A toy distributor sells own-label construction kits to large retail chains, which reopen the price every spring. It needs a remote-controlled snail robot on tracks that a child of eight or older builds from bricks, drives about the room, and takes apart again. The snail has a shell, a voice and two raised eyes that show simple expressions in light. The child can aim the eyes, and they must stay as set while it drives. A 2.4 GHz handset already exists.

Every piece must join the bricks that customers own: 8 mm hole pitch, 4.9 mm pin hole, 4.8 mm cross axle, 3.2 mm bar, 10.2 mm ball. It runs indoors, on hard floors and short carpet. Children will stall it, lift it by any part and leave it on charge.

The maker is a toy factory with a toolroom, plastics moulding, machining, sheet-metal work, printing, die cutting and packing. Its suppliers cover castings, springs, textiles, circuit boards, motors, batteries and cable sets.

| Need | Target or limit |
|---|---|
| Volume | 50,000 a year |
| Cost ex works, tooling spread over three years | €30 at most |
| Size when built, eyes raised | 240 long × 150 wide × 200 high, mm |
| Mass, ready to run | 550 g at most |
| Speed on a hard floor | at least 0.25 m/s |
| Mobility | climbs a 10° ramp; turns on the spot |
| Supply | rechargeable, 7.4 V, 3 W mean, 0.6 h of play |
| Charging | USB-C, 5 V, 0.5 A; within 2 h |
| Eyes | each turns 90° to either side; expressions readable at 3 m |
| Force to join or part a brick pin | 30 N at most |
| Safety | EN 71-1 and EN 62115; battery reached only with a tool |

## Design

**What the floor asks of the drive**

I size everything at the mass limit: 0.55 kg weighs 5.4 N. On the 10° ramp, gravity takes 5.4 × 0.174 = 0.94 N. I allow 15% of the weight for track drag, 0.81 N. That is 0.87 N per track.

Turning on the spot is harder. With a friction of 0.6 and 72 mm of track on the floor, the scrub moment is 0.6 × 5.4 × 72 / 4 = 58 N mm. Across a gauge of 96 mm that is 0.61 N per track, or 1.0 N with drag. At a sprocket pitch radius of 19.4 mm, each side needs about 0.02 N m.

**Two motors in a narrow body**

One motor with a steering clutch would save a motor but add a mechanism that children would jam. Two motors steer by their difference in speed. I take the common 130 size.

End to end, two of them need 2 × (25 + 9) = 68 mm, plus 3 mm for their tail bosses and 3 mm for case walls. The width limit less two 38 mm tracks leaves exactly those 74 mm, with no clearance. So the motors lie crosswise, one above the other, with their shafts to opposite sides. The case is then 47.8 mm wide.

**Eighty to one, in small gears**

The motor runs at 12,500 rpm. A track moves 10 × 12 = 120 mm per sprocket turn, so 0.25 m/s needs 125 rpm and a ratio below 100. Torque needs at least 0.020 / (0.0007 × 0.66) = 43. I choose three steps of 34:12 and one of 42:12, which make 79.6.

Brick gears of module 1 would need 3 × 23 + 27 = 96 mm of centres, too long beside motors and battery. Module 0.5 halves that. A bought gearbox for each side would work, but the price aim favours our own train: one compound gear moulding serves six times in each toy.

At 0.0007 N m per motor and 0.66 efficiency over four meshes, a sprocket gets over 0.036 N m, against the 0.02 needed. At the current limit it gets 0.095 N m, which puts 0.095 / 0.0105 = 9 N on the last mesh. With a 2.5 mm face and a form factor near 0.3, the tooth root sees 9 / (2.5 × 0.5 × 0.3) = 24 MPa. Damp PA6 yields near 45 MPa, so it takes that for a short stall. Motor pinions and output gears are acetal.

That limit is also 4.9 N of pull per track, nearly the toy's whole weight, so the tracks normally slip before the motors stall. If they do stall, the controller cuts them after a second. A 0.3 A resettable fuse for each motor should back it up, but it trips near 0.6 A and the stall is limited to 0.61 A: that margin must be widened.

**Tracks that a child can close**

A one-piece rubber band grips better, but it must be stretched over the sprockets and loads their bearings all the time. Rigid acetal links clip together by hand, and one mould makes all 44. Twenty-two links of 12 mm make 264 mm, which is two runs of 72 mm and ten notches, so the axles stay fixed with no tensioner. The price is less grip on smooth floors.

The output gear's hub runs in the case wall and in an inner gear frame. From there the sprocket would hang about 27 mm out. A ten-hole side beam inside the track loop carries both axles further out and cuts the overhang to 12 mm.

**A head that must not tip the toy**

Head and eyes, estimated at 125 g, hang some 35 mm ahead of the front axle. The drive unit, estimated at 140 g, sits some 60 mm behind it and outweighs them. The length limit lets the battery lie behind the rear axle, which helps further. The balance with both eyes leaned forward, nose downhill, has yet to be calculated.

The head is built forward from a neck frame in layers of 8 mm. The rear underside clears a ramp of about 14°, the front about 18°.

**Eyes: aimed by hand**

Servos in both eyes would add motors, gears and drivers, and the price aim rules them out. Each eye turns on a standard 10.2 mm ball instead. A polycarbonate socket snaps over it, each cheek giving 0.45 mm. A TPE pad, squeezed 1.1 mm, supplies the friction. An eye of about 40 g with its centre 52 mm from the ball needs 0.04 × 9.81 × 0.052 = 0.02 N m when it lies level. I estimate a hold of 0.05 N m against tilting. A ribbed TPE ring brakes a smaller nod, 13.5° up and 3° down.

A child will also lift the toy by an eye, which hangs all 5.4 N on one socket. With a jerk of twice the weight on top, that is 16 N. So each cheek is 3.1 mm thick and stays solid round the hole of the ball's seat. I count only the 3.2 mm of width beside that hole, over a length of 9 mm. With 3.2 × 3.1³ / 12 = 7.9 mm⁴, a cheek has a stiffness of 3 × 2300 × 7.9 / 9³ = 75 N/mm. The pull peaks where each cheek has given about 0.35 mm, on a slope of 0.2. With a friction of 0.2, the pair holds 2 × 75 × 0.35 × 0.4 = 21 N. A keyhole sunk in each cheek would save a little plastic, but it would leave 2.2 mm beside the seat and hold only 14 N. The price of the solid cheeks is an eye that is harder to snap on and off. Each snap strains a cheek by 1.5 × 3.1 × 0.45 / 9² = 2.6%, where polycarbonate bears about 2.4% repeatedly. So the cheeks must grow longer, and wider beside the hole.

The height limit bounds the stalk. The ball stands 103 mm above the floor and an eye reaches about 77 mm beyond it.

A small graphic screen would show more, but simple expressions don't need it. I use 35 yellow LEDs per eye, 7 by 5 at 2.5 mm pitch. At 3 m that pitch spans 2.9 minutes of arc, and the eye separates about one. A black plate with a hole before each LED forms the dots; how much light strays in the 1.5 mm gap behind it is to be tested.

**Bricks, moulds and fits**

At 50,000 toys a year we need 2.2 million track links, so the plastic pieces that we make are injection moulded, apart from two flat sheets in each eye, which are die cut. Most opaque bricks and panels are ABS, pins and axles acetal, clear pieces polycarbonate. Most bricks part in the middle and draw both ways with 0.6° of draft. Side holes need slides.

A cross axle has arms of 1.86 mm in slots of 1.80 mm. That grip needs moulds held to 0.02 mm. Pin lips slope at 35° both ways, for an estimated 20 N in and out.

The track sprocket serves again as a shell disc, which saves a mould. The shell discs turn by hand and drive nothing.

**Battery, charging and wires**

The pack is two lithium cells of 0.3 Ah, behind a lid with two captive screws. Foam leaves the cells room to swell. The charger balances the cells and stops when they are too hot or cold, and the drives sleep while it is plugged in.

Ducts keep wires away from the gears. The case halves pinch the pack's wires, so a pull on the plug doesn't reach the board. Each eye's lead lies in a loop on the top rails, which pays out 35 mm as the eye turns. Forks on the case hold it.

**Order of building**

The factory lays the right case half open side up, glues in the speaker for the snail's voice, presses in the gear pins and drops on the right-hand gears. The motors follow as a set with their plates, then the board, the other gears and the left half. Four screws close it. The pack goes in from below and can be changed without opening the case.

The child pins on the left rails, sets on the head, pins on the right rails, and adds the eyes while the top is open for their leads. Then come top, tail, tracks, shell, discs and side walls.

**Check against the brief**

- Volume: moulding suits it, but isn't proof; cavities and cycle times, above all for the links, must be worked out.
- Cost: not costed, which must be done before tooling. Hand-aimed eyes, our own gear train, and the shared gear and sprocket moulds serve it.
- Size: met, about 208 × 134 × 180 mm with the eyes raised. An eye leaned right over reaches beyond the tracks.
- Mass: about 500 g, estimated; to be weighed.
- Speed: 0.31 m/s at 12,500 rpm. It stays above 0.25 if load slows the motor by less than a fifth; to be tested.
- Ramp and turning: torque met. Grip of bare acetal on smooth boards is to be tested, and so is short carpet. The ramp needs a friction of 0.18; with less, the links need rubber pads.
- Play time: 7.4 × 0.3 = 2.2 Wh gives 0.74 h at 3 W, so 0.6 h uses 81% of the pack; to be tested.
- Charging: socket met. Near full charge, 8.4 V × 0.3 A is 2.5 W, all that the supply gives before losses, so the current must fall there. That and the 2 h are to be tested. Left on charge, the cells are held to 4.2 V each.
- Eyes: 90° each way met, but the other eye must first be pushed aside. No stop keeps an eye from twisting its lead; one must be added. The dots are far enough apart to tell at 3 m; whether the expressions read is to be tested. So is the holding torque, above all in the nod.
- Pin force: 20 N estimated; to be tested.
- Customers' bricks: pitch, pin holes, bars and balls are drawn to the brief's sizes, axles 0.05 mm under; their grip is to be tested.
- Handset: the board's radio is to be tested with it.
- Safety: tool access met; both standards to be tested.

Other weak spots: with no encoders, straight running depends on matched motors; the axles have no seals against carpet fluff; and a child who lifts the toy by an eye, and jerks it harder than the estimated 21 N, may still pull that eye off its ball. The toy would then drop on the child's feet, so the socket's hold is to be proved in a pull test before release. Slanted pulls, and lifting by other parts, still need their own sums.

design.py (build123d, millimetres) builds the pieces and their assembly, and ends with product, the parts list, where each made piece names the folder of its shop programs. Its other words: bodies: what moves as one, the first standing still; joins: how the copies of a body hold; joints: a tree, each at 0 in the pose drawn; stops: copies that meet at the end of a range; loops: pins that close a linkage; couples: gears, screws, belts and cables; rolls: how it runs on the floor; cables: drawn only; order: each copy with the way it comes from, and how far; show: about six seconds of the product at work; along: threaded on before the wire is fixed; yearly: how many are made in a year; spec: the ratings, loads, sizes and flows of such a product; drives: what moves each axis. Part 1 of 3:

FILE: design.py
import math
from collections import defaultdict
from contextlib import contextmanager
from functools import cache, partial

from build123d import *


# ---- The brick standard: 8 mm grid, 4.9 pin hole, 4.8 cross axle, 3.2 bar, 10.2 ball. Its friction fits need moulds held to 0.02.
U = 8
THICK = 7.8
HALF = THICK / 2
THIN = 3.9
TUBE = 7.6
BORE = 4.9
CBORE, CBORE_DEPTH = 6.2, 0.8
CROSS_D, CROSS_ARM = 4.82, 1.8
AXLE_D, AXLE_ARM = 4.75, 1.86
PIN_D, PIN_LIP, PIN_COLLAR, PIN_BORE, PIN_SLOT, PIN_FLOOR = 4.98, 5.4, 6.0, 2.95, 1.8, 1.2
LIP_RAMP = 35  # both faces of a pin's lip, so that it goes in and comes out with some 20 N
BAR_D, BAR_SEAT = 3.2, 3  # the seat squeezes a soft bar
BALL_D = 10.2
DRAFT = 0.6
SLOPE = math.tan(math.radians(DRAFT))
WALL = 1.5
SOCKET = 7.9  # depth of a blind cross socket
LEAD = 0.3  # lead-in at the mouth of a bore and on the end of a shaft

# ---- Tracks
AXLE_Z, WHEELBASE, TRACK_Y = 23, 72, 48
LINK_PITCH, LINK_WIDTH, LINK_TOP, LINK_WING = 12, 38, 3.6, 1.4
LINK_BAR, LINK_STUB, LINK_THROAT, LINK_NOTCH, LINK_CORNER = 4, 2.4, 2.1, 3.2, 1.5
LINK_FOLD = (-9, 105)  # how far a link folds back and inward before it meets its neighbour
NOTCHES, SPROCKET_R, BAND, HUB_R = 10, 20.2, 6.2, 15
BIG_NOTCHES, BIG_R, BIG_HUB_R = 14, 27.9, 22
NOTCH_R, NOTCH_FLARE = 2.2, 25  # the flanks open so that a hinge bar swings in clear of the tooth
NOTCH_ANGLE, RUN = 360 / NOTCHES, WHEELBASE // LINK_PITCH  # RUN: the links in one straight run
LINKS, SEATED = NOTCHES + 2 * RUN, RUN + NOTCHES // 2 - 1  # SEATED: the link whose bar lies in the drive sprocket's lowest notch
DISH_R, DISH_RISE = 16, 3
SIDE_BEAM_Y, STRIP_LENGTH, STRIP_PEG = 36, 36, 7
STRIP_PEGS = [(k * U / 2, 0) for k in (-3, -1, 1, 3)]

# ---- Frame levels and shell
RAIL_Z, DECK_Z, TOP_RAIL_Z = 47, 55, 71
NECK_X, TAIL_X = -12, 108
SHELL_X, SHELL_Z = 52, 79
SHELL_R, SHELL_IN_R, SHELL_Y, SHELL_DEPTH, SHELL_FOOT, SHELL_CUT = 50.3, 35.8, 20.1, 13.4, (48, 16), 6
SPINE_R, SPINE_WALL, SPINE_HALF, SPINE_FOOT, CROWN = 50, 3, 11.9, 56, 50.5
SPINE_END, SPINE_NOTCH, SPINE_RIB, SPINE_RAMP = -7.5, (-10.5, 8), 1.6, -13  # the notch: how far along and how far out it reaches
SPINES_X = (SHELL_X, SHELL_X + U)  # the crown pins of the front and the rear spine panel
HOSE_R, HOSE_RIBS = 32, 36
WALL_Y, ARCH_END, ARCH_PIN, ARCH_SOCKET = 32, 35.9, (24, -24), 6.4
FAIRING_FACE, FAIRING_SKIRT, FAIRING_PORT, FAIRING_NOSE, FAIRING_STEP = 4.5, -2.6, (-7.5, -3.5), -20, (1.2, 6)
FAIRING_SWEEP = [(-26, 3), (-10, -9.4), (U, -12.6)]  # three points of the arc that is its lower edge
SCOOP_AT, SCOOP_D, SCOOP_FLOOR = (-16.6, 0.6), (6.6, 8), -1.8  # the dish in its nose, across its floor and its mouth
SHUT = 3.5  # lean of faces that the mould's halves close on
TAIL_PLAN = [(-10, 3.9, 1), (7.4, 3.9, 4), (31.6, -18.6, 5), (22, -24.5, 5), (2, -12), (-10, -1, 2)]
TAIL_TUCK = 36  # the radius on which its flank curves inward
NECK_SIDE_HOLES = (-U, U, 2 * U)

# ---- Head, stalks and eyes
STALK_X, STALK_Y, STALK_Z, STALK_LENGTH = -28, 14, 79, 24
FEELER_X, JAW = -36, (-32, 39)
FACE_JAW, CHEST_JAW = (JAW[1] - STALK_Z, FEELER_X - JAW[0]), (NECK_X - U - JAW[0], RAIL_Z - JAW[1])
ELBOW_LEG, ELBOW_R, ELBOW_SOCKET = 11.9, 8, 4.2
SLEEVE, SLEEVE_BORE = 6, 4.6
CHEEK_R, CHEST_R, FACE_HALF, FACE_BACK = 13.2, 12.3, 11.9, 4.2
CHEEK_STEP = [(6, -13.3), (5, -11.7), (-HALF, -11.2)]  # in its lower edge: how far forward, and the height
FACE_LINE = [(0.2, 5.6), (-8.9, 15.6, 1.5), (-18, 14.2, 30), (-29.5, 10.8, 30), (-39.5, 6)]  # down its front: height and how far forward
FACE_RIM = [(-0.6, FACE_BACK), (-1.6, FACE_BACK), (-9.7, 12.8, 0.8), (-12.8, 12.8), (-18, 11.8, 28), (-29, 8.4, 28), (-38, FACE_BACK), (-39.5, FACE_BACK)]
FLANK_HALF, FLANK_ENDS = 9.4, (-13, -34)
VENT_PITCH, VENT_WIDTH, VENT_ENDS, VENT_DEPTH = 5.5, 2.4, (-19.5, -25), 0.5
CHIN_HALF, CHIN_R, CHIN_LOBE = 11.9, 6, (7.8, -14.6)
TOOTH_RIBS, TOOTH_RIB, TOOTH_NECK, TOOTH_END = 6, (2.4, 0.4), -3.6, (2.6, -1)  # a rib's pitch and height; half width and front after the last
TOOTH_TIP = [(-19.3, 2.1, -1.7), (-20.2, 1, -2.9)]  # height, half width, front
RING = 20  # middle of the eye to the middle of its tube
BALL_AT = (0, -48, -20)  # the ball, seen from the middle of the eye
MOUNT_AT = (0, -28, -16)  # the axle that the eye tilts on
SOCKET_LUG = (MOUNT_AT[2] - BALL_AT[2], MOUNT_AT[1] - BALL_AT[1])
BALL_GAP, BALL_SEAT, BALL_GRIP, BALL_WAY, BALL_ROOF, SOCKET_HALF = 4.3, 2.3, 0.08, 9.3, 6.8, 7.4
SOCKET_CROSS = 3.4  # the cheeks' cross holes end at the wall of the pad's pocket
PAD_D, PAD_LENGTH, PAD_TOP = 5, 5, 9  # the ball squeezes its pad by 1.1 against the floor of a blind pocket
CAP_R, CAP_HEIGHT, CAP_RIBS, CAP_BULGE = 6, 5.2, 14, 32  # the bulge: how steeply a rib leaves its groove, in degrees
FRICTION_RING, RING_SEAT = (6.2, 2.8), (5.9, 3)  # diameter and length; the seat squeezes the ring on to the axle
RING_CORE, RING_RIB = 5.8, 1.6  # only four ribs bear, so the eye nods more lightly than its ball turns
EYE_POSE = {-1: (39, 24, 3), 1: (48, -21, 6)}  # turn, roll and nod of the left and the right eye
DISPLAY, DISPLAY_R, DISPLAY_FRONT, DISPLAY_BACK, DISPLAY_VIEW = 32, 8.5, 5, -11.9, 25.4
DOTS, DOT_PITCH, DOT_D, CELL_D = (7, 5), 2.5, 2.1, 1.9
EYE_BOARD, BOARD_T = 26, 1.6
EYE_PLUG, LEAD_D = (0, -2), 1.8
BUSH_NECK, BUSH_FLANGE, BUSH_THROAT, BUSH_TAIL = 3.2, 5.5, 2.6, 4  # the strain relief on the eye's lead
KEYHOLE_AT, KEYHOLE_D = (0, 3.6), 6
BROW, BROW_PIN, BROW_FRONT = [(8.2, 21.5), (23.2, 21.5, 3), (28.2, -9.4)], (24.5, -14.5), -4.1
COVER_PLAN = [(9.2, 25.4), (22.8, 25.4, 3.5), (27, 13.5, 20), (27.8, -9.4), (26.8, -13.5), (9.2, -13.5)]
COVER_MOUTH = [(9.4, 22.8), (21.2, 22.8, 2.5), (24.7, 13.5, 20), (27.5, -9.4), (26.6, -13.3), (9.4, -13.3)]  # its outline over the brow
COVER_BACK, COVER_SPLIT, COVER_FRONT, COVER_HEEL = -24, -2 * U, -4.6, -6
COVER_BOSS, COVER_BOSS_BACK = (U / 2, 22.6), -21
COVER_MOUNT, COVER_TAB = (10, 3), (5.6, 9)  # the socket that holds it
COVER_SLOT = (17, -14, -11)  # how far out it ends, and its two flanks
DISPLAY_SOCKETS = [(-U / 2, 1), (U / 2, 1), (0, -1)]  # across, and up or down
GRID_Z, GRID_T, FILM_T, WINDOW_T, PANE_INSET = 1.5, 1.3, 0.2, 1, 1.7
DIFFUSER_INSET = 4.4
WINDOW_Z = GRID_Z + GRID_T
CATCH_Y, CATCH_Z, CATCH_PLAY = -5, -3.2, 0.3  # snap tabs of the display's back

# ---- Drive unit
CASE_X, CASE_Z, CASE_STEP, CASE_LOW, CASE_HIGH = (15.4, 103.9), (9.8, 66.9), 43, 23.9, 19.9
MODULE, PINION_TEETH, WHEEL_TEETH, OUTPUT_TEETH, SHIFT, BACKLASH = 0.5, 12, 34, 42, 0.3, 0.14
GEAR_FACE, PINION_FACE, GEAR_STEP, OUTPUT_Y, END_PLAY = 2.5, 3.9, 3.2, 8.5, 0.15
GEAR_PIN_D, GEAR_PIN_LENGTH, TRAIN_Z, TRAIN_RISE = 2, 48, 27.6, 25
PIN_ROOM = 0.6  # the left half's seats run on past the gear pins' ends
OUTPUT_D, OUTPUT_ENDS, OUTPUT_WAIST, BEARING_Y, AXLE_WAY = 7.7, (5, 22.5), 14, 19.9, 5.3
MOTOR_D, MOTOR_FLATS, MOTOR_BODY, MOTOR_CAP, MOTOR_SHAFT, MOTOR_BOSS = 20.1, 15.1, 25, 5, 9, 6.1  # the 130 can
MOTOR_FRONT = MOTOR_BODY / 2
PLATE_Y, PLATE_X, PLATE_WAIST, PLATE_SEAT = MOTOR_FRONT + 0.05, (17.2, 38.6, 43.7), 8, 6.14
PLATE_PEGS, PEG_D = [(41.3, TRAIN_Z + s * 5.6) for s in (-1, 1)], 2
WIRE_D, DUCT_X, DUCT_WIDTH, DUCT_WALL, DUCT_HEIGHT, DUCT_TOP = 1, 19.35, 2.1, 1.1, 3, 38
SPEAKER_DUCT, FRAME_TOP = (54, 25, 35), 36.6  # its x, and the heights of its ends
CENTRES = MODULE * (PINION_TEETH + WHEEL_TEETH) / 2
OUTPUT_CENTRES = MODULE * (PINION_TEETH + OUTPUT_TEETH) / 2
OUTPUT_AT = (WHEELBASE, AXLE_Z)
THIRD_AT = (WHEELBASE - OUTPUT_CENTRES * math.cos(math.radians(TRAIN_RISE)), AXLE_Z + OUTPUT_CENTRES * math.sin(math.radians(TRAIN_RISE)))
SECOND_AT = (THIRD_AT[0] - math.sqrt(CENTRES**2 - (THIRD_AT[1] - TRAIN_Z) ** 2), TRAIN_Z)
GEARS_AT = (THIRD_AT, SECOND_AT, (SECOND_AT[0] - CENTRES, TRAIN_Z))
MOTOR_X = GEARS_AT[2][0] - math.sqrt(CENTRES**2 - (MOTOR_FLATS / 2) ** 2)
MOTOR_Z = {s: TRAIN_Z + s * MOTOR_FLATS / 2 for s in (-1, 1)}
HIGH_HOLES = [(20, RAIL_Z), (36, RAIL_Z), (20, DECK_Z), (28, DECK_Z), (76, RAIL_Z), (92, RAIL_Z), (76, DECK_Z), (92, DECK_Z)]
LOW_HOLES = [(WHEELBASE - U, AXLE_Z)]
EAR_HOLES = [(0, AXLE_Z), (U, AXLE_Z)]
LUGS_X = (20, 84)
FRAME_SCREWS, BOARD_SCREWS = [(42.8, 14.7), (80, 37)], [(36, 62.6), (84, 62.6)]
FRAME_T, SCREW_FLOOR, SCREW_CLEAR, SCREW_PILOT, SCREW_WELL, SCREW_GRIP = 2, 1.5, 2.4, 1.65, 4.8, 9
SPIGOT_D, SPIGOT = 4.2, 1.5  # the right half's two lower bosses pass the gear frame and enter the left half's
BOARD_AT, BOARD_Y, BOARD_HOLE = (59.65, 54.2), 1.6, 2.5  # its parts face the open side, and stand on y = BOARD_Y
BOARD_OUTLINE = [(42.5, 11), (-42.5, 11), (-42.5, -11), (-17.5, -11), (-17.5, -17), (15.5, -17), (15.5, -13), (42.5, -13)]
SOCKETS = {"left motor": (-30.7, -1.2), "right motor": (-30.7, -7.2), "speaker": (-13.4, -13.2), "pack": (14, -3.5)}  # on the main board
PLUG_PITCH, MOTOR_TABS = 2, 6.6
EYE_PORTS_Z, CHARGE_Z, LAMP_Z, SWITCH_Z = (48.7, 59.7), 46.7, 53, 59.4
CHARGE_POCKET = (13.5, 7, 0.5)  # takes the grip of a USB Type-C plug, 12.35 x 6.5 at most
EYE_NOSE, EYE_GRIP, EYE_PORT_Y = (9.8, 4.5), (10.4, 6.4, 9), BOARD_Y - 2.4  # JST PH of 4 poles, with a moulded grip
CLIP_Z, CLIP_Y, CLIP_GAP = (34, 40), 9.5, 1.65  # two forks on each half's front wall pinch an eye's lead
PACK, PACK_AT, PACK_FOAM, RIBBON = (12.2, 31.5, 20), (96.1, 21.6), (2, 24, 14), (8, 0.2, 14)
BAY_X, BAY_HALF, BAY_TOP, HATCH_LEAN = 88.5, 17, 40, 2.8  # the foam leaves the cells a tenth to swell
PACK_ROOM = 1  # between the cells and the ribs over them
PACK_PLUG, PACK_PLUG_AT = (9.6, 14, 4.5), (97.2, 35.8)
PINCH_Z, PINCH_WIDTH, PINCH_GAP = 36.4, 4.2, 0.85  # the halves pinch the four wires to that plug in a notch of the bay's wall
PINCH_TURN_X, SLACK_Y = (84, 91.9), -21.3  # the wires turn round that wall, and their slack lies in the bay
LID_X, LID_SCREW, LID_PILOT, KEEPER = (86, 103), (95.5, 20), 11.5, (1.6, 4.5, 0.4)  # a washer on each screw keeps it in the lid
CAPTIVE_LENGTH, CAPTIVE_WAIST, CAPTIVE_D = 12, 7, 1.5  # the thread leaves the case before it meets the lid
SPEAKER_X = 56.6
CONE_ROOM = 1  # the floor steps down inside the speaker's rim
SPEAKER_D = 20  # outside diameter
SPEAKER_H = 4  # depth over all
SPEAKER_RIM = 1.6  # width of the gasket on the rim
SPEAKER_RIM_H = 0.5  # gasket thickness
SPEAKER_TRAY = 2  # basket depth, rim to floor
SPEAKER_FLOOR = 14.6  # diameter of the basket's floor
SPEAKER_CUP = 10  # magnet cup diameter
SPEAKER_VENT = 1.6  # vents in the floor

X, Y, Z = Vector(1, 0, 0), Vector(0, 1, 0), Vector(0, 0, 1)
FOOT = (Align.CENTER, Align.CENTER, Align.MIN)


def at(point, z=Z, x=None):
    """A place: its origin, and the ways of its z and x axes."""
    return Plane(point, x_dir=(Y if abs(z.X) > 0.9 else X) if x is None else x, z_dir=z).location


# ---- Features that many pieces share


def tapered(sketch, height, angle=DRAFT):
    """The sketch raised from z = 0, with draft on all its walls."""
    with BuildPart() as p:
        for face in sketch.faces():
            with BuildPart() as island:
                extrude(face, height, dir=Z)
                draft([f for f in island.faces() if abs(f.normal_at().Z) < 0.5], Plane.XY, angle)
    return p.part


def both_ways(half):
    with BuildPart() as p:
        add(half)
        mirror(about=Plane.XY)
    return p.part


def slab(sketch, thick=THICK, angle=DRAFT):
    """The sketch raised both ways from the parting in its middle."""
    return both_ways(tapered(sketch, thick / 2, angle))


def hanging(sketch, root, tip):
    """A rib or boss that hangs from a wall at z = root down to z = tip."""
    with BuildPart() as p:
        add(tapered(sketch, root - tip))
        mirror(about=Plane.XY.offset(root / 2), mode=Mode.REPLACE)
    return p.part


def disc(d, *points):
    with BuildSketch() as s:
        with Locations(*points or [(0, 0)]):
            Circle(d / 2)
    return s.sketch


def patch(x0, x1, y0, y1, radius=0):
    with BuildSketch() as s:
        with Locations(((x0 + x1) / 2, (y0 + y1) / 2)):
            RectangleRounded(x1 - x0, y1 - y0, radius) if radius else Rectangle(x1 - x0, y1 - y0)
    return s.sketch


def outline(*corners):
    """A polygon; a third number rounds that corner."""
    area = sum(a[0] * b[1] - a[1] * b[0] for a, b in zip(corners, corners[1:] + corners[:1]))
    with BuildSketch() as s:
        Polygon(*[c[:2] for c in corners[:: 1 if area > 0 else -1]], align=None)
        for c in corners:
            if len(c) > 2:
                fillet(s.vertices().sort_by_distance((c[0], c[1], 0))[0], c[2])
    return s.sketch


def oblong(a, b, width=THICK):
    with BuildSketch() as s:
        SlotCenterPoint(((a[0] + b[0]) / 2, (a[1] + b[1]) / 2), b, width)
    return s.sketch


def across(plane, sketch, reach=6 * U):
    """The sketch, laid on that plane and drawn right through."""
    with BuildPart() as p:
        extrude(plane * sketch, reach, both=True)
    return p.part


def turned(*profile):
    """A profile of (radius, z) revolved about z."""
    with BuildPart() as p:
        revolve(Plane.XZ * outline(*profile), Axis.Z)
    return p.part


@cache
def round_core(d, reach):
    """A round hole, d across at z = 0 and opening upward."""
    return turned((0, 0), (d / 2, 0), (d / 2 + SLOPE * reach, reach), (0, reach))


def lead_in(d, size=LEAD):
    """The chamfer at the mouth of a hole that runs up from z = 0."""
    return turned((0, 0), (d / 2 + size, 0), (d / 2 - 0.1, size + 0.1), (0, size + 0.1))


def spigot(d, start, end):
    """A round peg along z, with a lead-in at its end."""
    back = end - math.copysign(LEAD, end - start)
    return turned((0, start), (d / 2, start), (d / 2, back), (d / 2 - LEAD, end), (0, end))


@cache
def pin_core(reach=U / 2):
    """Half a pin hole, from its waist out through the counterbore."""
    step = HALF - CBORE_DEPTH
    return turned((0, 0), (BORE / 2, 0), (BORE / 2 + SLOPE * step, step), (CBORE / 2, step), (CBORE / 2 + SLOPE * (reach - step), reach), (0, reach))


@cache
def cross_core(reach=U / 2, arm=CROSS_ARM):
    """A cross hole, tightest at z = 0 and opening upward."""
    foot, mouth = arm / 2, arm / 2 + SLOPE * reach
    with BuildPart() as p:
        for plane in (Plane.XZ, Plane.YZ):
            extrude(plane * outline((-foot, 0), (foot, 0), (mouth, reach), (-mouth, reach)), CROSS_D, both=True)
        add(round_core(CROSS_D, reach), mode=Mode.INTERSECT)
    return p.part


@cache
def pin_hole():
    return both_ways(pin_core())


@cache
def cross_hole(reach=U / 2):
    return both_ways(cross_core(reach))


def put_on(shape, *places, mode=Mode.ADD):
    with Locations(*places or [(0, 0, 0)]):
        add(shape, mode=mode)


cut = partial(put_on, mode=Mode.SUBTRACT)


@cache
def cross_rod(start, end):
    """A length of cross axle along z, with a lead-in at each end."""
    r, lead = AXLE_D / 2, 0.4
    with BuildPart() as p:
        with BuildSketch(Plane.XY.offset(start)):
            Rectangle(U, AXLE_ARM)
            Rectangle(AXLE_ARM, U)
        extrude(amount=end - start)
        add(turned((0, start), (r - lead, start), (r, start + lead), (r, end - lead), (r - lead, end), (0, end)), mode=Mode.INTERSECT)
    return p.part


def other_hand(part):
    with BuildPart() as p:
        add(part)
        mirror(about=Plane.YZ, mode=Mode.REPLACE)
    return p.part


# ---- Beams and connectors


@cache
def beam_pockets():
    """The waisted recess between two holes, in both faces."""
    return both_ways(hanging(patch(-2.6, 2.6, -2.9, 2.9) - disc(7.4, (-U / 2, 0), (U / 2, 0)), HALF, HALF - 0.6))


def make_beam(holes):
    with BuildPart() as p:
        add(slab(oblong((0, 0), (U * (holes - 1), 0)) if holes > 1 else disc(THICK)))
        cut(pin_hole(), *[(U * k, 0) for k in range(holes)])
        for k in range(1, holes):
            cut(beam_pockets(), (U * k - U / 2, 0))
    return p.part


def make_twin_tube():
    """Two round tubes side by side, joined by a web."""
    with BuildPart() as p:
        add(slab(disc(TUBE, (0, 0), (U, 0)) + patch(U / 4, 3 * U / 4, -1.5, 1.5)))
        cut(pin_hole(), (0, 0), (U, 0))
    return p.part


def make_angle_beam():  # carries the shell axle
    with BuildPart() as p:
        add(slab(oblong((0, 0), (3 * U, 0)) + oblong((0, 0), (0, U))))
        cut(pin_hole(), (0, U), *[(U * k, 0) for k in range(4)])
    return p.part


def link_panel(side, reach):
    """The sunk panel in one edge of a thin link."""
    with BuildPart() as p:
        extrude(patch(0.5, U - 0.5, *sorted((side * (TUBE / 2 - 0.3), side * reach))), 0.8, both=True)
    return p.part


def make_thin_link():
    with BuildPart() as p:
        add(slab(oblong((0, 0), (U, 0), TUBE), THIN))
        cut(cross_hole(), (0, 0), (U, 0))
        cut([link_panel(side, U) for side in (-1, 1)])
    return p.part


def make_quarter_beam():
    arm = 2 * U
    with BuildPart() as p:
        with BuildSketch(mode=Mode.PRIVATE) as plan:
            Circle(arm + HALF)
            Rectangle(3 * U, 3 * U, align=Align.MIN, mode=Mode.INTERSECT)
            add([oblong((0, 0), (arm, 0)), oblong((0, 0), (0, arm))])
        extrude(plan.sketch, THIN / 2, both=True)
        extrude(disc(2 * arm + 2) & patch(HALF, 3 * U, HALF, 3 * U), THIN, both=True, mode=Mode.SUBTRACT)
        cut(cross_hole(), (0, 0), (arm, 0), (0, arm))
        cut(both_ways(round_core(BORE, THIN)), (U, 0), (0, U))
    return p.part


def make_cross_block(holes):
    """A pin hole along z, with a cross hole along y on one side of it or on both."""
    crosses = (U, -U)[: holes - 1]
    with BuildPart() as p:
        add(slab(patch(-1.5 * U, 1.5 * U, -HALF, HALF) if holes == 3 else oblong((0, 0), (2 * U, 0))))
        extrude(Plane.XZ * oblong((-U, 0), (U, 0), THICK + 0.04), U, both=True, mode=Mode.INTERSECT)
        cut(pin_hole())
        for z in (HALF - 0.5, -HALF):  # sunk faces inside a rim
            extrude(Plane.XY.offset(z) * patch(-U if holes == 3 else 0, U, -2.9, 2.9), 0.5, mode=Mode.SUBTRACT)
        for x in crosses:
            nose = (disc(2 * U, (x, 0)) - disc(THICK - 1, (x, 0))) & patch(*sorted((x, 2 * x)), -U, U)  # the rim runs on round each nose
            extrude(Plane.XZ * nose, 2.9, both=True, mode=Mode.SUBTRACT)
            cut(cross_hole(), at((x, 0, 0), Y))
            cut(slab(oblong((x, -1.7), (x, 1.7), 1.2), 2 * U))  # the slit lets the cross hole spring
    return p.part


def make_tee_connector():
    with BuildPart() as p:
        add(slab(disc(THICK)))
        put_on(turned((0, 0), (TUBE / 2, 0), (TUBE / 2, U + HALF), (0, U + HALF)), at((0, 0, 0), X))
        cut(pin_hole())
        cut(cross_core(U), at((U + HALF - SOCKET, 0, 0), X))
    return p.part


def make_stub_connector():
    with BuildPart() as p:
        add(slab(disc(THICK)))
        put_on(turned((0, 0), (3.4, 0), (3.4, 4.1), (0, 4.1)), at((0, 0, 0), X))
        put_on(cross_rod(3, U + 0.3), at((0, 0, 0), X))
        cut(pin_hole())
    return p.part


def make_elbow():
    with BuildPart() as p:
        with BuildLine() as path:
            FilletPolyline((ELBOW_LEG, 0), (0, 0), (0, ELBOW_LEG), radius=ELBOW_R)
        with BuildSketch(Plane.YZ.offset(ELBOW_LEG)):
            Circle(TUBE / 2)
        sweep(path=path.line)
        cut(cross_core(U), at((ELBOW_LEG - ELBOW_SOCKET, 0, 0), X), at((0, ELBOW_LEG - ELBOW_SOCKET, 0), Y))
        with BuildSketch(mode=Mode.PRIVATE) as groove:  # cores the bend from behind
            SlotArc(Edge.make_circle(ELBOW_R, Plane((ELBOW_R, ELBOW_R, 0)), 197, 253), 2.6)
        cut(tapered(groove.sketch, 5.4), (0, 0, -4))
    return p.part


def make_bush():
    r, waist, flange = TUBE / 2, 3.45, HALF - 1.2
    with BuildPart() as p:
        add(turned((0, -HALF), (r, -HALF), (r, -flange), (waist, -flange), (waist, flange), (r, flange), (r, HALF), (0, HALF)))
        cut(cross_hole())
        extrude(Plane.XZ * oblong((0, -1.6), (0, 1.6), 1), U, both=True, mode=Mode.SUBTRACT)  # the slit lets the cross hole spring
    return p.part


def make_collar():
    with BuildPart() as p:
        Cylinder(TUBE / 2, THIN)
        fillet(p.edges().filter_by(GeomType.CIRCLE), 0.3)
        cut(cross_hole())
    return p.part


def make_neck_frame():
    wide, high = 2 * U, 3 * U
    with BuildPart() as p:
        with BuildSketch(mode=Mode.PRIVATE) as plan:
            RectangleRounded(2 * wide + THICK, 2 * high + THICK, HALF)
            Rectangle(2 * wide - THICK, 2 * high - THICK, mode=Mode.SUBTRACT)
            with Locations(*[(0, y) for y in NECK_SIDE_HOLES]):  # the pins' lips snap into these
                Rectangle(2 * wide - THICK + 2 * CBORE_DEPTH, CBORE, mode=Mode.SUBTRACT)
        add(slab(plan.sketch))
        cut(pin_hole(), *[(U * k, y) for k in range(-2, 3) for y in (-high, high)], *[(x, y) for x in (-wide, wide) for y in (-2 * U, 0)])
        cut(neck_core(U), *[at((s * wide, y, 0), s * X) for s in (-1, 1) for y in NECK_SIDE_HOLES])
    return p.part


@cache
def neck_core(reach):
    """A pin hole that is drawn from one side only."""
    step = HALF - CBORE_DEPTH
    return turned((0, -HALF), (BORE / 2, -HALF), (BORE / 2 + 0.07, step), (CBORE / 2, step), (CBORE / 2 + SLOPE * reach, reach), (0, reach))


def make_crest():
    """Carries the stalk axle between the eyes."""
    foot, shoulder = U + HALF, STALK_Y - 4
    with BuildPart() as p:
        half = [(foot, -2 * U - HALF, 3.8), (foot, -4.2), (shoulder, -4.2), (shoulder, 3.6, 1), (5.4, 3.6), (3.7, U + 1)]
        add(slab(outline(*half, *[(-c[0], *c[1:]) for c in half[::-1]]) + disc(THICK, (0, U))))
        cut(pin_hole(), (0, U), *[(x, y) for x in (-U, 0, U) for y in (-U, -2 * U)])
        cut(slab(disc(2.4, (-4, -1.5 * U), (4, -1.5 * U)), U))
        cut(cross_hole(2 * U), at((0, 0, 0), X))
    return p.part


# ---- Pins and axles


@cache
def pin_end(layers):
    """The split end of a pin, with a lip for each beam that it passes."""
    r, lip, length, ramp = PIN_D / 2, PIN_LIP / 2, layers * U - 0.1, math.tan(math.radians(LIP_RAMP))
    crest, nose = lip + 0.02, 0.52
    peaks = [(z - 0.1 - nose, crest - nose * ramp if z > length else r) for z in range(U, layers * U + 1, U)]
    ridges = [point for z, end in peaks for point in ((r, z - (crest - r) / ramp), (crest, z), (end, z + nose))]
    with BuildPart() as p:
        add(turned((0, 0), (r, 0), *ridges, (0, length)))
        extrude(oblong((r + 0.02 - lip, 0), (lip - r - 0.02, 0), PIN_D + 0.04), length, mode=Mode.INTERSECT)  # the lips close to a circle
        extrude(disc(PIN_COLLAR), CBORE_DEPTH)
        extrude(Plane.XZ * oblong((0, 2.2), (0, length + 1), PIN_SLOT), U, both=True, mode=Mode.SUBTRACT)
    return p.part


def make_pin(layers=1):
    """One beam below the collar, one or two above."""
    with BuildPart() as p:
        add(pin_end(layers))
        put_on(pin_end(1), Rot(180, 0, 0))
        cut(both_ways(round_core(PIN_BORE, 2 * U)))
    return p.part


def make_axle_pin(layers=1, stub=THICK):
    """Pin above the collar, cross axle below."""
    with BuildPart() as p:
        add(pin_end(layers))
        add(cross_rod(-stub, 0.5))
        cut(round_core(PIN_BORE, 2 * U), (0, 0, PIN_FLOOR))
    return p.part


def make_axle(length):
    with BuildPart() as p:
        add(cross_rod(0.15 - length * U / 2, length * U / 2 - 0.15))
    return p.part


# ---- Tracks, wheels and discs


def pitch_radius(notches):
    return LINK_PITCH / 2 / math.sin(math.pi / notches)


def make_track_link():
    hinge, half, end = LINK_PITCH / 2, LINK_PITCH / 2 - 0.3, LINK_WIDTH / 2
    with BuildPart() as p:
        extrude(Plane.YZ * outline((-end, LINK_WING), (end, LINK_WING), (end, 2.4), (end - 1.2, LINK_TOP), (1.2 - end, LINK_TOP), (-end, 2.4)), half, both=True)
        extrude(patch(-U, U, -end - 1, end + 1) - patch(-half - 0.1, half + 0.1, -end - 0.1, end + 0.1, LINK_CORNER), U, mode=Mode.SUBTRACT)
        extrude(patch(LINK_NOTCH, U, -6.2, 6.2) + patch(-U, -LINK_NOTCH, -4.8, 4.8), U, mode=Mode.SUBTRACT)
        extrude(patch(-U, U, -3.4, 3.4), 1.9, mode=Mode.SUBTRACT)  # the sprocket's teeth pass here
        inner = outline((-2.8, 2), (-2.8, -1.2, 1), (1, -2.9), (hinge, -2.9), (hinge, 2.9), (3, 3.4)) + disc(5.8, (hinge, 0))
        outer = outline((-hinge, 2.9), (-hinge, -2.9), (-3.6, -2.9), (-1.6, LINK_WING + 0.2), (-2.6, 3.4)) + disc(5.8, (-hinge, 0))
        for s in (-1, 1):
            for cheek, y in ((inner, 4), (outer, 5.4)):
                with BuildPart() as blade:
                    extrude(Plane.XZ.offset(-s * y) * cheek, 1, both=True)
                    extrude(Plane.YZ * outline((s * y - 0.55, -4), (s * y + 0.55, -4), (s * y + 0.62, 1), (s * y + 0.58, 4), (s * y - 0.58, 4), (s * y - 0.62, 1)), 2 * U, both=True, mode=Mode.INTERSECT)
        with Locations(at((hinge, 0, 0), Y)):
            Cylinder(LINK_BAR / 2, 7.6)
            Cylinder(LINK_STUB / 2, 11.8)
        with Locations(at((-hinge, 0, 0), Y)):
            Cylinder(LINK_STUB / 2 + 0.1, 13, mode=Mode.SUBTRACT)
        throat = [(LINK_THROAT / 2, 0), (LINK_THROAT / 2, -1.2), (1.7, -3.2)]  # the eyes open inward and clip over the stubs
        extrude(Plane.XZ * outline(*[(s * x - hinge, z) for s in (-1, 1) for x, z in throat[::s]]), 6.5, both=True, mode=Mode.SUBTRACT)
        with BuildSketch(Plane.XY.offset(LINK_TOP)):  # tread pockets round the two pin holes
            with GridLocations(5, 25.4, 2, 2):
                Rectangle(4, 8.4)
            with GridLocations(0, 2 * U, 1, 2):
                Circle(3.5, mode=Mode.SUBTRACT)
            Rectangle(4.2, 6.4)
        extrude(amount=-0.8, mode=Mode.SUBTRACT)
        extrude(disc(BORE, (0, U), (0, -U)), U, mode=Mode.SUBTRACT)
    return p.part


def notched_band(radius, notches, hub):
    """The toothed rim of a sprocket, cored from its inner side."""
    flare = math.radians(NOTCH_FLARE)
    x, y, rise = -NOTCH_R * math.sin(flare), NOTCH_R * math.cos(flare), 4 * math.tan(flare)
    with BuildSketch() as notch:
        with BuildLine():
            ThreePointArc((x, y), (-NOTCH_R, 0), (x, -y))
            Polyline((x, -y), (x + 4, -y - rise), (x + 4, y + rise), (x, y))
        make_face()
    with BuildPart() as p:
        with BuildSketch(mode=Mode.PRIVATE) as rim:
            Circle(radius)
            with PolarLocations(pitch_radius(notches), notches, 90):
                add(notch.sketch, mode=Mode.SUBTRACT)
            Circle(hub - 1, mode=Mode.SUBTRACT)
        add(slab(rim.sketch, BAND))
        cut(both_ways(turned((radius - 0.7, BAND / 2 + 0.1), (radius + 0.1, BAND / 2 - 0.7), (radius + 0.1, BAND / 2 + 0.1))))  # the teeth's edges are broken
        with PolarLocations((radius + hub) / 2 - 0.5, notches, 90 + 180 / notches):
            with Locations((0, 0, -BAND / 2)):
                add(tapered(patch(-1.2, 1.2, -2.7, 2.7, 0.8), BAND - 1.8), mode=Mode.SUBTRACT)
    return p.part


def make_sprocket():
    spots = [(U * math.cos(math.radians(a)), U * math.sin(math.radians(a))) for a in (60, 180, 300)]
    with BuildPart() as p:
        add(notched_band(SPROCKET_R, NOTCHES, HUB_R))
        add(slab(disc(2 * HUB_R) - disc(2 * HUB_R - 3.4), 2 * THICK, 1))
        with BuildSketch():
            Circle(HUB_R - 1)
            with PolarLocations(0, 3):
                add(outline((5.2, -1.3, 0.6), (11.2, -5.2, 1), (12.6, 0, 8), (11.2, 5.2, 1), (5.2, 1.3, 0.6)), mode=Mode.SUBTRACT)
        extrude(amount=1.2, both=True)
        put_on(slab(disc(THICK + 0.6), angle=1), *spots)
        add(slab(disc(TUBE + 0.3), 2 * THICK, 1))
        cut(pin_hole(), *spots)
        cut(cross_hole(U))
    return p.part


def make_large_sprocket():
    with BuildPart() as p:
        add(notched_band(BIG_R, BIG_NOTCHES, BIG_HUB_R))
        ring = disc(2 * BIG_HUB_R) - disc(2 * BIG_HUB_R - 3.6)
        add([tapered(ring, 7), hanging(ring, 0, -HALF), slab(disc(U))])
        with BuildSketch():
            Circle(BIG_HUB_R - 1)
            with PolarLocations(12, 6):
                Circle(4, mode=Mode.SUBTRACT)
        extrude(amount=1, both=True)
        cut(cross_hole())
    return p.part


def make_dish():
    with BuildPart() as p:
        with BuildSketch(Plane.XZ):
            with BuildLine():
                ThreePointArc((3, DISH_RISE + 0.6), (10, DISH_RISE - 0.2), (DISH_R, 1.1))
                Polyline((DISH_R, 1.1), (DISH_R, 0), (DISH_R - 1.4, 0), (DISH_R - 1.4, 0.4))
                ThreePointArc((DISH_R - 1.4, 0.4), (10, DISH_RISE - 1.4), (3, DISH_RISE - 0.6))
                Line((3, DISH_RISE - 0.6), (3, DISH_RISE + 0.6))
            make_face()
        revolve(axis=Axis.Z)
        put_on(slab(disc(7.2), TUBE), (0, 0, TUBE / 2))
        cut(cross_hole(), (0, 0, TUBE / 2))
    return p.part


def make_bevel_gear(teeth=20):
    """Module 1; it meshes with nothing."""
    r = teeth / 2 + 1
    with BuildPart() as p:
        add(turned((0, 0), (r - 0.1, 0), (r, 1.1), (r - 2.2, THIN), (0, THIN)))
        with PolarLocations(0, teeth, 180 / teeth):
            with Locations(at((r - 4.2, 0, 0), X)):
                add(Solid.extrude(outline((-0.3, 1.1), (0.3, 1.1), (0.62, THIN + 0.1), (-0.62, THIN + 0.1)).face(), Z * 5), mode=Mode.SUBTRACT)
        extrude(Plane.XY.offset(1.6) * (disc(2 * r - 8.2) - disc(TUBE)), THIN, mode=Mode.SUBTRACT)
        cut(cross_hole(), (0, 0, THIN / 2))
    return p.part


def make_strip():
    with BuildPart() as p:
        add(tapered(patch(-STRIP_LENGTH / 2, STRIP_LENGTH / 2, -HALF, HALF), 3))
        extrude(Plane.XY.offset(1.8) * patch(1.3 - STRIP_LENGTH / 2, STRIP_LENGTH / 2 - 1.3, 1.3 - HALF, HALF - 1.3), 2, mode=Mode.SUBTRACT)
        put_on(turned((0, 0), (PIN_D / 2 + 0.04, 0), (PIN_D / 2 - 0.03, 0.4 - STRIP_PEG), (PIN_D / 2 - 0.3, -STRIP_PEG), (0, -STRIP_PEG)), *STRIP_PEGS)
        cut(round_core(2.7, 2 * U), *[(x, 0, -STRIP_PEG) for x, _ in STRIP_PEGS])
    return p.part


# ---- Shell. Side panels are drawn for the left: x rearward, y up, z outward.


def shell_dome(inset=0):
    with BuildPart() as p:
        with BuildSketch(Plane.XZ):
            with BuildLine():
                Polyline((SHELL_IN_R - inset, SHELL_DEPTH - inset), (0, SHELL_DEPTH - inset), (0, 0), (SHELL_R - inset, 0), (SHELL_R - inset - 0.1, 2.4 - inset / 2))
                ThreePointArc((SHELL_R - inset - 0.1, 2.4 - inset / 2), (44.4 - 0.7 * inset, 9 - 0.7 * inset), (SHELL_IN_R - inset, SHELL_DEPTH - inset))
            make_face()
        revolve(axis=Axis.Z)
    return p.part


def shell_trim():
    """All that lies below the ends of the arch."""
    with BuildPart() as p:
        extrude(Plane.YZ * outline((-60, -1), (SHELL_CUT, -1), (SHELL_CUT + 1, 16), (-60, 16)), 60, both=True)
    return p.part


def make_shell():
    x, y = SHELL_FOOT
    with BuildPart() as p:
        add(shell_dome())
        cut(shell_dome(WALL))
        cut(round_core(2 * SHELL_IN_R, 2 * U))
        cut(shell_trim())
        with BuildPart() as posts:  # feet, and the row of studs on a rib inside the rim
            for s in (-1, 1):
                put_on(hanging(patch(-2.25, 2.25, -3.9, 3.9), U, -4.1), (s * (x - 1.95), y))
            with PolarLocations(SHELL_R - 2.4, 7, 36, 108, endpoint=True):
                add(hanging(disc(3), U, 0))
            with BuildSketch(mode=Mode.PRIVATE) as rib:
                SlotArc(Edge.make_circle(SHELL_R - 3.4, Plane.XY, 30, 150), 1.1)
            add(hanging(rib.sketch, U, 1))
            with BuildPart(mode=Mode.INTERSECT):
                add(shell_dome(WALL / 2))
                extrude(patch(-60, 60, 0, 60), -U)
        for s in (-1, 1):
            put_on(turned((0, -HALF), (3.7, -HALF), (3.7, HALF), (0, HALF)), at((s * x, y, -4.1), X))
            cut(cross_core(2 * U), at((s * (x - HALF - 0.4), y, -4.1), s * X))
    return p.part


def spine_notches(reach):
    """The groove between the two ribs of the ramp, and the notch on each side of them."""
    (start, out), inner = SPINE_NOTCH, HALF - SPINE_RIB
    with BuildPart() as p:
        put_on(tapered(patch(SPINE_RAMP - 2, -HALF - 0.2, -inner, inner), reach, -DRAFT), at((0, SPINE_R - 0.9, 0), Y))
        for s in (-1, 1):
            put_on(tapered(patch(start, SPINE_END + 1, *sorted((s * HALF, s * out))), reach, -DRAFT), at((0, SPINE_R - 2 * SPINE_WALL, 0), Y))
    return p.part


def make_spine():
    foot = -SPINE_FOOT
    with BuildPart() as p:
        band = (disc(2 * SPINE_R) - disc(2 * (SPINE_R - SPINE_WALL))) & outline((0, 0), (foot, 22), (foot, 60), (SPINE_END, 60), (SPINE_END, 40))
        add(slab(band, 2 * SPINE_HALF))
        cut(both_ways(turned((SPINE_R - 1.5, SPINE_HALF + 0.1), (SPINE_R + 0.1, SPINE_HALF - 3), (SPINE_R + 0.1, SPINE_HALF + 0.1))))  # bevelled edges
        add(slab(disc(THICK, (0, CROWN)) + outline((SPINE_RAMP, SPINE_R - 2.4), (SPINE_END - 1, SPINE_R - 3), (0, CROWN - 3.4), (-1.6, CROWN + 3.4))))
        cut(spine_notches(2 * U))
        add(slab(oblong((foot, -U), (foot, U))))
        add(slab(outline((foot + 1, 10.5), (foot + 3.4, 7), (-42.4, 17.5), (-43, 22), (-46, 18.5)), 3.6))
        cut(pin_hole(), (foot, -U), (foot, 0), (foot, U), (0, CROWN))
    return p.part


def make_arch():
    top, low, hollow, centre = -12.1, -31.6, 60.4, (0, 2)
    with BuildPart() as p:
        with BuildSketch(mode=Mode.PRIVATE) as plan:
            add(outline((-ARCH_END, top), (-ARCH_END, -22.5, 2), (-29.5, low), (29.5, low), (ARCH_END, -22.5, 2), (ARCH_END, top)))
            add(disc(hollow, centre) + disc(8, (-24, -33), (24, -33)), mode=Mode.SUBTRACT)
        put_on(tapered(plan.sketch, THICK), (0, 0, -HALF))
        cut(lead_in(hollow, 1), at((*centre, HALF), -Z))  # the bevel round the discs
        for s in (-1, 1):
            pockets = (patch(*sorted((s * 7, s * 19.8)), low + 1.3, -20) - disc(hollow + 2.6, centre)) + outline((s * 28, -20.2), (s * 34.4, -20.2), (s * 34.4, -22.2), (s * 29.6, -29), (s * 28, -28))
            for pocket in pockets.faces():
                cut(tapered(pocket, THICK - WALL), (0, 0, -HALF))
            cut(cross_core(U), at((s * (ARCH_END - SOCKET), -2 * U, 0), s * X), at((s * ARCH_PIN[0], ARCH_PIN[1], ARCH_SOCKET - HALF), -Z))
    return p.part


def make_hose():
    leg, r = 3.8, 2.9
    with BuildPart() as p:
        with BuildLine() as path:
            Line((HOSE_R, -leg), (HOSE_R, 0))
            CenterArc((0, 0), HOSE_R, 0, 180)
            Line((-HOSE_R, 0), (-HOSE_R, -leg))
        with BuildSketch(Plane((HOSE_R, -leg, 0), x_dir=Z, z_dir=Y)):
            Circle(r)
            Circle(AXLE_D / 2 - 0.02, mode=Mode.SUBTRACT)
        sweep(path=path.line)
        rib = turned((r - 0.25, -1.1), (3.9, 0, 0.9), (r - 0.25, 1.1))
        turns = [math.pi * k / (HOSE_RIBS - 1) for k in range(HOSE_RIBS)]
        put_on(rib, *[at((HOSE_R * math.cos(a), HOSE_R * math.sin(a), 0), Vector(-math.sin(a), math.cos(a), 0), Z) for a in turns], at((HOSE_R, -2.6, 0), Y, Z), at((-HOSE_R, -2.6, 0), Y, Z))
    return p.part


def fairing_boss(way, end=3.8):
    """A cross socket along x that stands on the inside of a fairing."""
    with BuildPart() as p:
        add(hanging(patch(-3.8, end, -HALF, HALF), FAIRING_FACE - WALL, -HALF))
        extrude(Plane.YZ * oblong((0, 0), (0, U), THICK + 0.1), U, both=True, mode=Mode.INTERSECT)
        cut(cross_core(U), at((-way * HALF, 0, 0), way * X))
    return p.part


def fairing_crown(inset=0):
    """All that lies under the front fairing's face, which curves inward to its nose."""
    top = FAIRING_FACE - inset
    return across(Plane.XZ, outline((2 * U, -U), (2 * U, top), (-14.5 + inset / 3, top, 16 - inset), (-29.5 + inset / 3, top - 13), (-29.5, -2 * U)))


def fairing_sweep(inset=0):
    """All that lies above the arc of its lower edge."""
    points = [(x + 0.4 * inset, y + 0.9 * inset) for x, y in FAIRING_SWEEP]
    with BuildSketch() as s:
        with BuildLine():
            ThreePointArc(*points)
            Polyline(points[2], (points[2][0], 4 * U), (points[0][0], 4 * U), points[0])
        make_face()
    with BuildPart() as p:
        put_on(tapered(s.sketch, FAIRING_FACE - FAIRING_SKIRT + 1, SHUT), (0, 0, FAIRING_SKIRT))
        add(fairing_crown(inset), mode=Mode.INTERSECT)
    return p.part


def scoop_core():
    """The dish, which is open toward the fairing's nose, and the pin hole in its floor."""
    (floor, mouth), back, (x, y) = SCOOP_D, FAIRING_SKIRT - 1, SCOOP_AT
    with BuildPart() as p:
        put_on(turned((0, back), (BORE / 2, back), (BORE / 2 + 0.03, SCOOP_FLOOR), (floor / 2, SCOOP_FLOOR), (mouth / 2, FAIRING_FACE), (0, FAIRING_FACE)), SCOOP_AT)
        put_on(tapered(patch(FAIRING_NOSE - 1, x, y - 2.4, y + 2.4), FAIRING_FACE - SCOOP_FLOOR, -SHUT), (0, 0, SCOOP_FLOOR))
    return p.part


def make_left_front_fairing():
    nose, (step, shoulder), low = FAIRING_NOSE, FAIRING_STEP, -12.4
    plan = outline((nose, low), (step, low), (step, shoulder), (HALF, shoulder + 1.4), (HALF, 28.4, 3.2), (-9, 20.2, 30), (nose + 1.4, 15.4, 2), (nose, 9))
    with BuildPart() as p:
        add(fairing_sweep())
        cut(fairing_sweep(WALL))
        with BuildPart():  # the wall of the dish
            add(hanging(disc(SCOOP_D[1] + 1.6, SCOOP_AT), FAIRING_FACE, FAIRING_SKIRT - 1))
            add(fairing_crown(WALL / 2), mode=Mode.INTERSECT)
        with BuildPart():  # the skirt under the sweep
            put_on(tapered(outline((nose - 1, 0), (nose - 1, low + 1), (-9, low + 0.6, 40), (-3, low + 1.6), (-8, -6)), 1.2), (0, 0, FAIRING_SKIRT))
            cut(fairing_sweep(WALL / 2))
        put_on(slab(plan, 2 * U), (0, 0, FAIRING_SKIRT), mode=Mode.INTERSECT)
        put_on(fairing_boss(1, step - 0.2))
        put_on(fairing_boss(1, 3.7), (0, 2 * U))
        add(hanging(disc(7.2, FAIRING_PORT) + patch(-6, -3.4, -3.6, -0.5), FAIRING_FACE - WALL / 2, FAIRING_SKIRT))
        cut(cross_core(U), at((-HALF, 0, 0), X))
        cut(turned((0, -3), (BORE / 2, -3), (BORE / 2 + 0.1, 3.7), (3.3, FAIRING_FACE), (0, FAIRING_FACE)), FAIRING_PORT)
        cut(scoop_core())
    return p.part

def make_left_rear_fairing():
    with BuildPart() as p:
        put_on(tapered(outline((-HALF, -11.8), (8.6, -11.8), (6.4, 22.5, 4), (-HALF, 27.5, 3.5)), WALL), (0, 0, FAIRING_FACE - WALL))
        add(hanging(outline((7, -11.8), (8.6, -11.8), (6.7, 18), (5.1, 18)), FAIRING_FACE - WALL, -HALF))
        put_on(fairing_boss(-1), (0, 0), (0, 2 * U))
    return p.part


def tail_flank(inset=0):
    """All that lies inside the tail's flank."""
    with BuildSketch() as s:
        with Locations((-HALF, HALF - TAIL_TUCK)):
            Circle(TAIL_TUCK - inset)
        add(patch(-HALF, 2 * U, HALF - TAIL_TUCK, HALF - inset))
    return across(Plane.YZ, s.sketch)


def make_left_tail_panel():
    with BuildPart() as p:
        put_on(tapered(outline(*TAIL_PLAN), U + 1), (0, 0, -HALF - 1))  # its top edge bears under the rail
        add(tail_flank(), mode=Mode.INTERSECT)
        cut(tail_flank(WALL))
        with BuildPart():  # the roof, which meets the other half's
            add(hanging(outline((4.6, 3.5), (6.6, 3.5), (25.6, -14.2), (24.4, -15.4), (6, 1.7), (4.6, 1.7)), HALF, -23.8))
            cut(tapered(patch(0, 2 * U, 0.5, U), 5), (0, 0, -23.9))  # lets the USB plug pass
            add(hanging(disc(TUBE - 0.4) + outline((1.4, 3.2), (5.6, 3.2), (7.6, 1), (3, 1)), HALF, -HALF))
            add(tail_flank(WALL / 2), mode=Mode.INTERSECT)
        cut(cross_core(U, CROSS_ARM - 0.06), at((0, 0, HALF - WALL), -Z))  # tight where the short pin ends
    return p.part


# ---- Head. Drawn facing the viewer: x to the robot's left, y up, z forward.


def make_left_cheek_panel():
    centre = (-1, -U)
    with BuildPart() as p:
        wall = (disc(2 * CHEEK_R, centre) - disc(2 * CHEEK_R - 3.8, centre)) & patch(0.6, 20, -13.4, 10)
        put_on(tapered(wall, 24), (0, 0, -HALF))
        extrude(Plane.ZY * outline((-HALF, 6), (5.5, 6), (8.5, -1.5, 5), (20.5, -7, 3), (18, -13.3, 2.5), *CHEEK_STEP), 20, both=True, mode=Mode.INTERSECT)
        put_on(tapered(disc(TUBE) + outline((2.8, 2.6), (5.6, 2.2), (7.4, 0), (3, -1.4)), THICK), (0, 0, -HALF))
        cut(cross_hole())
        for angle, length in ((8, 15), (30, 9)):  # two styling grooves
            a, r = math.radians(angle), CHEEK_R + 0.22
            with Locations((centre[0] + r * math.cos(a), centre[1] + r * math.sin(a), -2)):
                Cylinder(0.45, length, align=FOOT, mode=Mode.SUBTRACT)
    return p.part


def make_left_chest_panel():
    """x to the left, y forward, z down."""
    jaw = CHEST_JAW
    with BuildPart() as p:
        plan = outline((-3.9, -3.8), (CHEST_R, -3.8), (CHEST_R, CHEST_R, CHEST_R - 0.1), (-3.9, CHEST_R))
        room = outline((-5, -5), (CHEST_R - 2, -5), (CHEST_R - 2, CHEST_R - 2, CHEST_R - 2.1), (-5, CHEST_R - 2))
        put_on(tapered(plan - room, 39), (0, 0, -HALF))
        extrude(Plane.YZ * outline((-4, -4), (13, -4), (13, 21), (11, 26, 5), (0.5, 36, 3.2), (-4, 28, 3)), 20, both=True, mode=Mode.INTERSECT)
        put_on(tapered(plan, WALL), (0, 0, -HALF))
        put_on(tapered(disc(TUBE - 0.2), THICK), (0, 0, -HALF))
        with BuildPart() as pad:
            put_on(tapered(patch(-3.9, 0.4, jaw[0] - HALF, jaw[0] + HALF), 2 * U), (0, 0, -HALF))
            extrude(Plane.YZ * oblong((jaw[0], -U), jaw, THICK + 0.02), U, both=True, mode=Mode.INTERSECT)
        cut(cross_hole())
        cut(chest_core(2 * U), at((-3.9, *jaw), X))
        for angle, length in ((38, 16), (22, 22)):  # two styling grooves
            a, r = math.radians(angle), CHEST_R + 0.05
            cut(round_core(0.8, length), (r * math.cos(a), r * math.sin(a), 4))
    return p.part


def chest_core(reach):
    """The cross hole for the jaw axle, and the scoop that leads to it."""
    with BuildPart() as p:
        add(cross_core(4.4))
        put_on(round_core(7, reach), (0, 0, 4.2))
    return p.part


def chin_shield(inset=0):
    """All that lies behind the chin's rounded front."""
    half, front = CHIN_HALF - inset, HALF - inset
    flank = [(half, -HALF), (half - 0.5, front, CHIN_R - inset)]
    return across(Plane.XZ, outline(*flank, *[(-c[0], *c[1:]) for c in flank[::-1]]))


def make_chin():
    with BuildPart() as p:
        half = [(CHIN_HALF + 1, 11.8), (CHIN_HALF + 1, -5), (*CHIN_LOBE, 2.4), (2.5, -3, 2)]
        put_on(tapered(outline(*half, *[(-c[0], *c[1:]) for c in half[::-1]]), U), (0, 0, -HALF))
        add(chin_shield(), mode=Mode.INTERSECT)
        cut(chin_shield(WALL))
        with BuildPart():
            add(hanging(disc(TUBE - 0.2, (-U, 0), (U, 0), (0, U)), HALF, -HALF))
            add(chin_shield(WALL / 2), mode=Mode.INTERSECT)
        cut(cross_hole(), (0, U))
        cut(cross_core(U), *[at((x, 0, THIN - HALF + 0.2), -Z) for x in (-U, U)])
        with BuildPart(mode=Mode.SUBTRACT):  # two styling grooves
            for s in (-1, 1):
                extrude(oblong((s * CHIN_LOBE[0], 5), (s * CHIN_LOBE[0], -5), 1), U)
            cut(chin_shield(0.35))
    return p.part


def behind_face(line, sunk=0):
    """All that lies behind a line down the face."""
    return across(Plane.YZ, outline((line[0][0], -U), *[(y, z - sunk, *r) for y, z, *r in line], (line[-1][0], -U)))


def make_face_panel():
    (top, _), (low, _) = FACE_LINE[0], FACE_LINE[-1]
    with BuildPart() as p:
        put_on(tapered(patch(-FACE_HALF, FACE_HALF, low + 0.1, top - 0.1, 1), 12), (0, 0, FACE_BACK))
        add(behind_face(FACE_LINE), mode=Mode.INTERSECT)
        cut(behind_face(FACE_RIM))
        with BuildPart():  # the flanks stand back from the rim, and leave it open above them
            start, end = FLANK_ENDS
            for s in (-1, 1):
                flank = [(s * (FLANK_HALF - WALL), start), (s * FLANK_HALF, start, 1), (s * FLANK_HALF, end, 1), (s * (FLANK_HALF - WALL), end)]
                add(hanging(outline(*flank), 15, FACE_BACK))
            add(behind_face(FACE_LINE, 1), mode=Mode.INTERSECT)
        with BuildPart(mode=Mode.SUBTRACT):  # three sunk vents
            for k in (-1, 0, 1):
                extrude(oblong(*[(k * VENT_PITCH, y) for y in VENT_ENDS], VENT_WIDTH), 2 * U)
            cut(behind_face(FACE_LINE, VENT_DEPTH))
        brow = disc(TUBE) + outline((3.4, 1.6), (1.2, FACE_BACK + 1.6), (-3, 10.6), (-4.6, 9.6), (-3.7, FACE_BACK), (-3.7, 0))
        jaw = disc(TUBE, FACE_JAW) + patch(low + 0.2, FACE_JAW[0] + TUBE / 2, FACE_JAW[1], FACE_BACK + 1.4)
        put_on(slab(brow), Plane.YZ.location)
        put_on(slab(jaw), Plane.YZ.location)
        cut(cross_hole(), at((0, 0, 0), X), at((0, *FACE_JAW), X))
    return p.part


def tooth_row(y, proud=0):
    """Height, half width and front of a tooth, which falls away in a parabola."""
    share = ((y - TOOTH_NECK) / (TOOTH_RIBS * TOOTH_RIB[0])) ** 2 * (y < TOOTH_NECK)
    half, front = (HALF + (end - HALF) * share for end in TOOTH_END)
    return y, half, front + proud


def tooth_flank(half, front):
    """One side of a tooth's section, from its back to its front."""
    depth = front + HALF
    return (half, -HALF), (half - 0.04 * depth, front, min(0.62 * half, 0.8 * depth))


def make_tooth():
    """A blunt horn with a domed head, and round ribs across its front."""
    (pitch, proud), grooves = TOOTH_RIB, [TOOTH_NECK - k * TOOTH_RIB[0] for k in range(TOOTH_RIBS + 1)]
    ribs = [(tooth_row(y), tooth_row(y - pitch / 2, proud), tooth_row(y - pitch)) for y in grooves[:-1]]
    with BuildPart() as p:
        revolve(Plane.XZ * outline((0, -HALF), *tooth_flank(HALF, HALF), (0, HALF)), Axis.Z, 180)
        for rows in [(tooth_row(0), tooth_row(TOOTH_NECK)), *ribs, (tooth_row(grooves[-1]), *TOOTH_TIP)]:
            for y, half, front in rows:
                back, (x, _, r) = tooth_flank(half, front)
                with BuildSketch(Plane.XZ.offset(-y)):
                    with BuildLine():
                        FilletPolyline(back, (x, front), (-x, front), (-half, -HALF), radius=r)
                        Line((-half, -HALF), back)
                    make_face()
            loft()
        for end, width, depth in ((-10.5, 2.8, 4.4), (-15, 2.4, 2.6)):  # cored from behind
            cut(tapered(oblong((0, -4.9), (0, end), width), depth), (0, 0, -HALF))
        cut(cross_hole())
    return p.part


def make_sleeve():
    with BuildPart() as p:
        add(turned((0, 0), (TUBE / 2, 0), (TUBE / 2, SLEEVE, 0.3), (0, SLEEVE)))
        add(cross_rod(0.1 - ELBOW_SOCKET, 0.5))
        cut(round_core(BAR_SEAT, U), (0, 0, SLEEVE - SLEEVE_BORE))
    return p.part


def make_horn():
    with BuildPart() as p:
        for z, y, lean, r in ((0, 0, 0, 3), (4, -0.3, 9, 2.7), (8, -1.4, 20, 2.2), (12, -3.4, 31, 1.6), (15.4, -5.9, 41, 1)):
            with BuildSketch(Plane((0, y, z), x_dir=Y.rotate(Axis.X, lean), z_dir=Z.rotate(Axis.X, lean))):
                Circle(r)
        loft()
        fillet(p.faces().filter_by(GeomType.PLANE).sort_by(Axis.Z)[-1].edges(), 0.6)
        add(turned((0, 0), (BAR_D / 2, 0), (BAR_D / 2, 0.5 - SLEEVE_BORE), (BAR_D / 2 - 0.3, 0.2 - SLEEVE_BORE), (0, 0.2 - SLEEVE_BORE)))
    return p.part


# ---- Stalks and eyes


def make_ball_link():
    with BuildPart() as p:
        add(slab(oblong((0, 0), (U, 0))))
        with Locations((U + 5, 0, 0)):
            Box(5, 6.2, 2.2)
            Box(5, 2.2, 6.2)
        put_on(turned((0, U + 3), (2.1, U + 3), (2.1, STALK_LENGTH - 3), (0, STALK_LENGTH - 3)), at((0, 0, 0), X))
        with Locations((STALK_LENGTH, 0, 0)):
            Sphere(BALL_D / 2)
        cut(both_ways(round_core(3, U)), (STALK_LENGTH, 0))  # cores the ball
        cut(cross_hole())
        cut(slab(oblong((3.5, -1.8), (3.5, 1.8), 1.1) + patch(0, 3.5, -0.55, 0.55), U))  # the slit lets the cross hole spring
        cut(pin_hole(), (U, 0))
    return p.part


def socket_core(reach):
    """What is sunk into each cheek: the ball's seat, and a cross hole above it. The cheek stays solid between them, to hold the toy's weight."""
    with BuildPart() as p:
        put_on(round_core(2 * BALL_SEAT, SOCKET_HALF), (0, 0, BALL_GAP - 0.3))
        put_on(cross_core(reach), (0, U, SOCKET_CROSS))
    return p.part


def ball_way(reach):
    """Leads the ball in, so that each cheek gives only 0.45, and goes on as the pad's pocket."""
    with BuildPart() as p:
        add(round_core(BALL_WAY, reach))
        put_on(round_core(PAD_D - 0.1, PAD_TOP), (0, 0, -PAD_TOP))
    return p.part
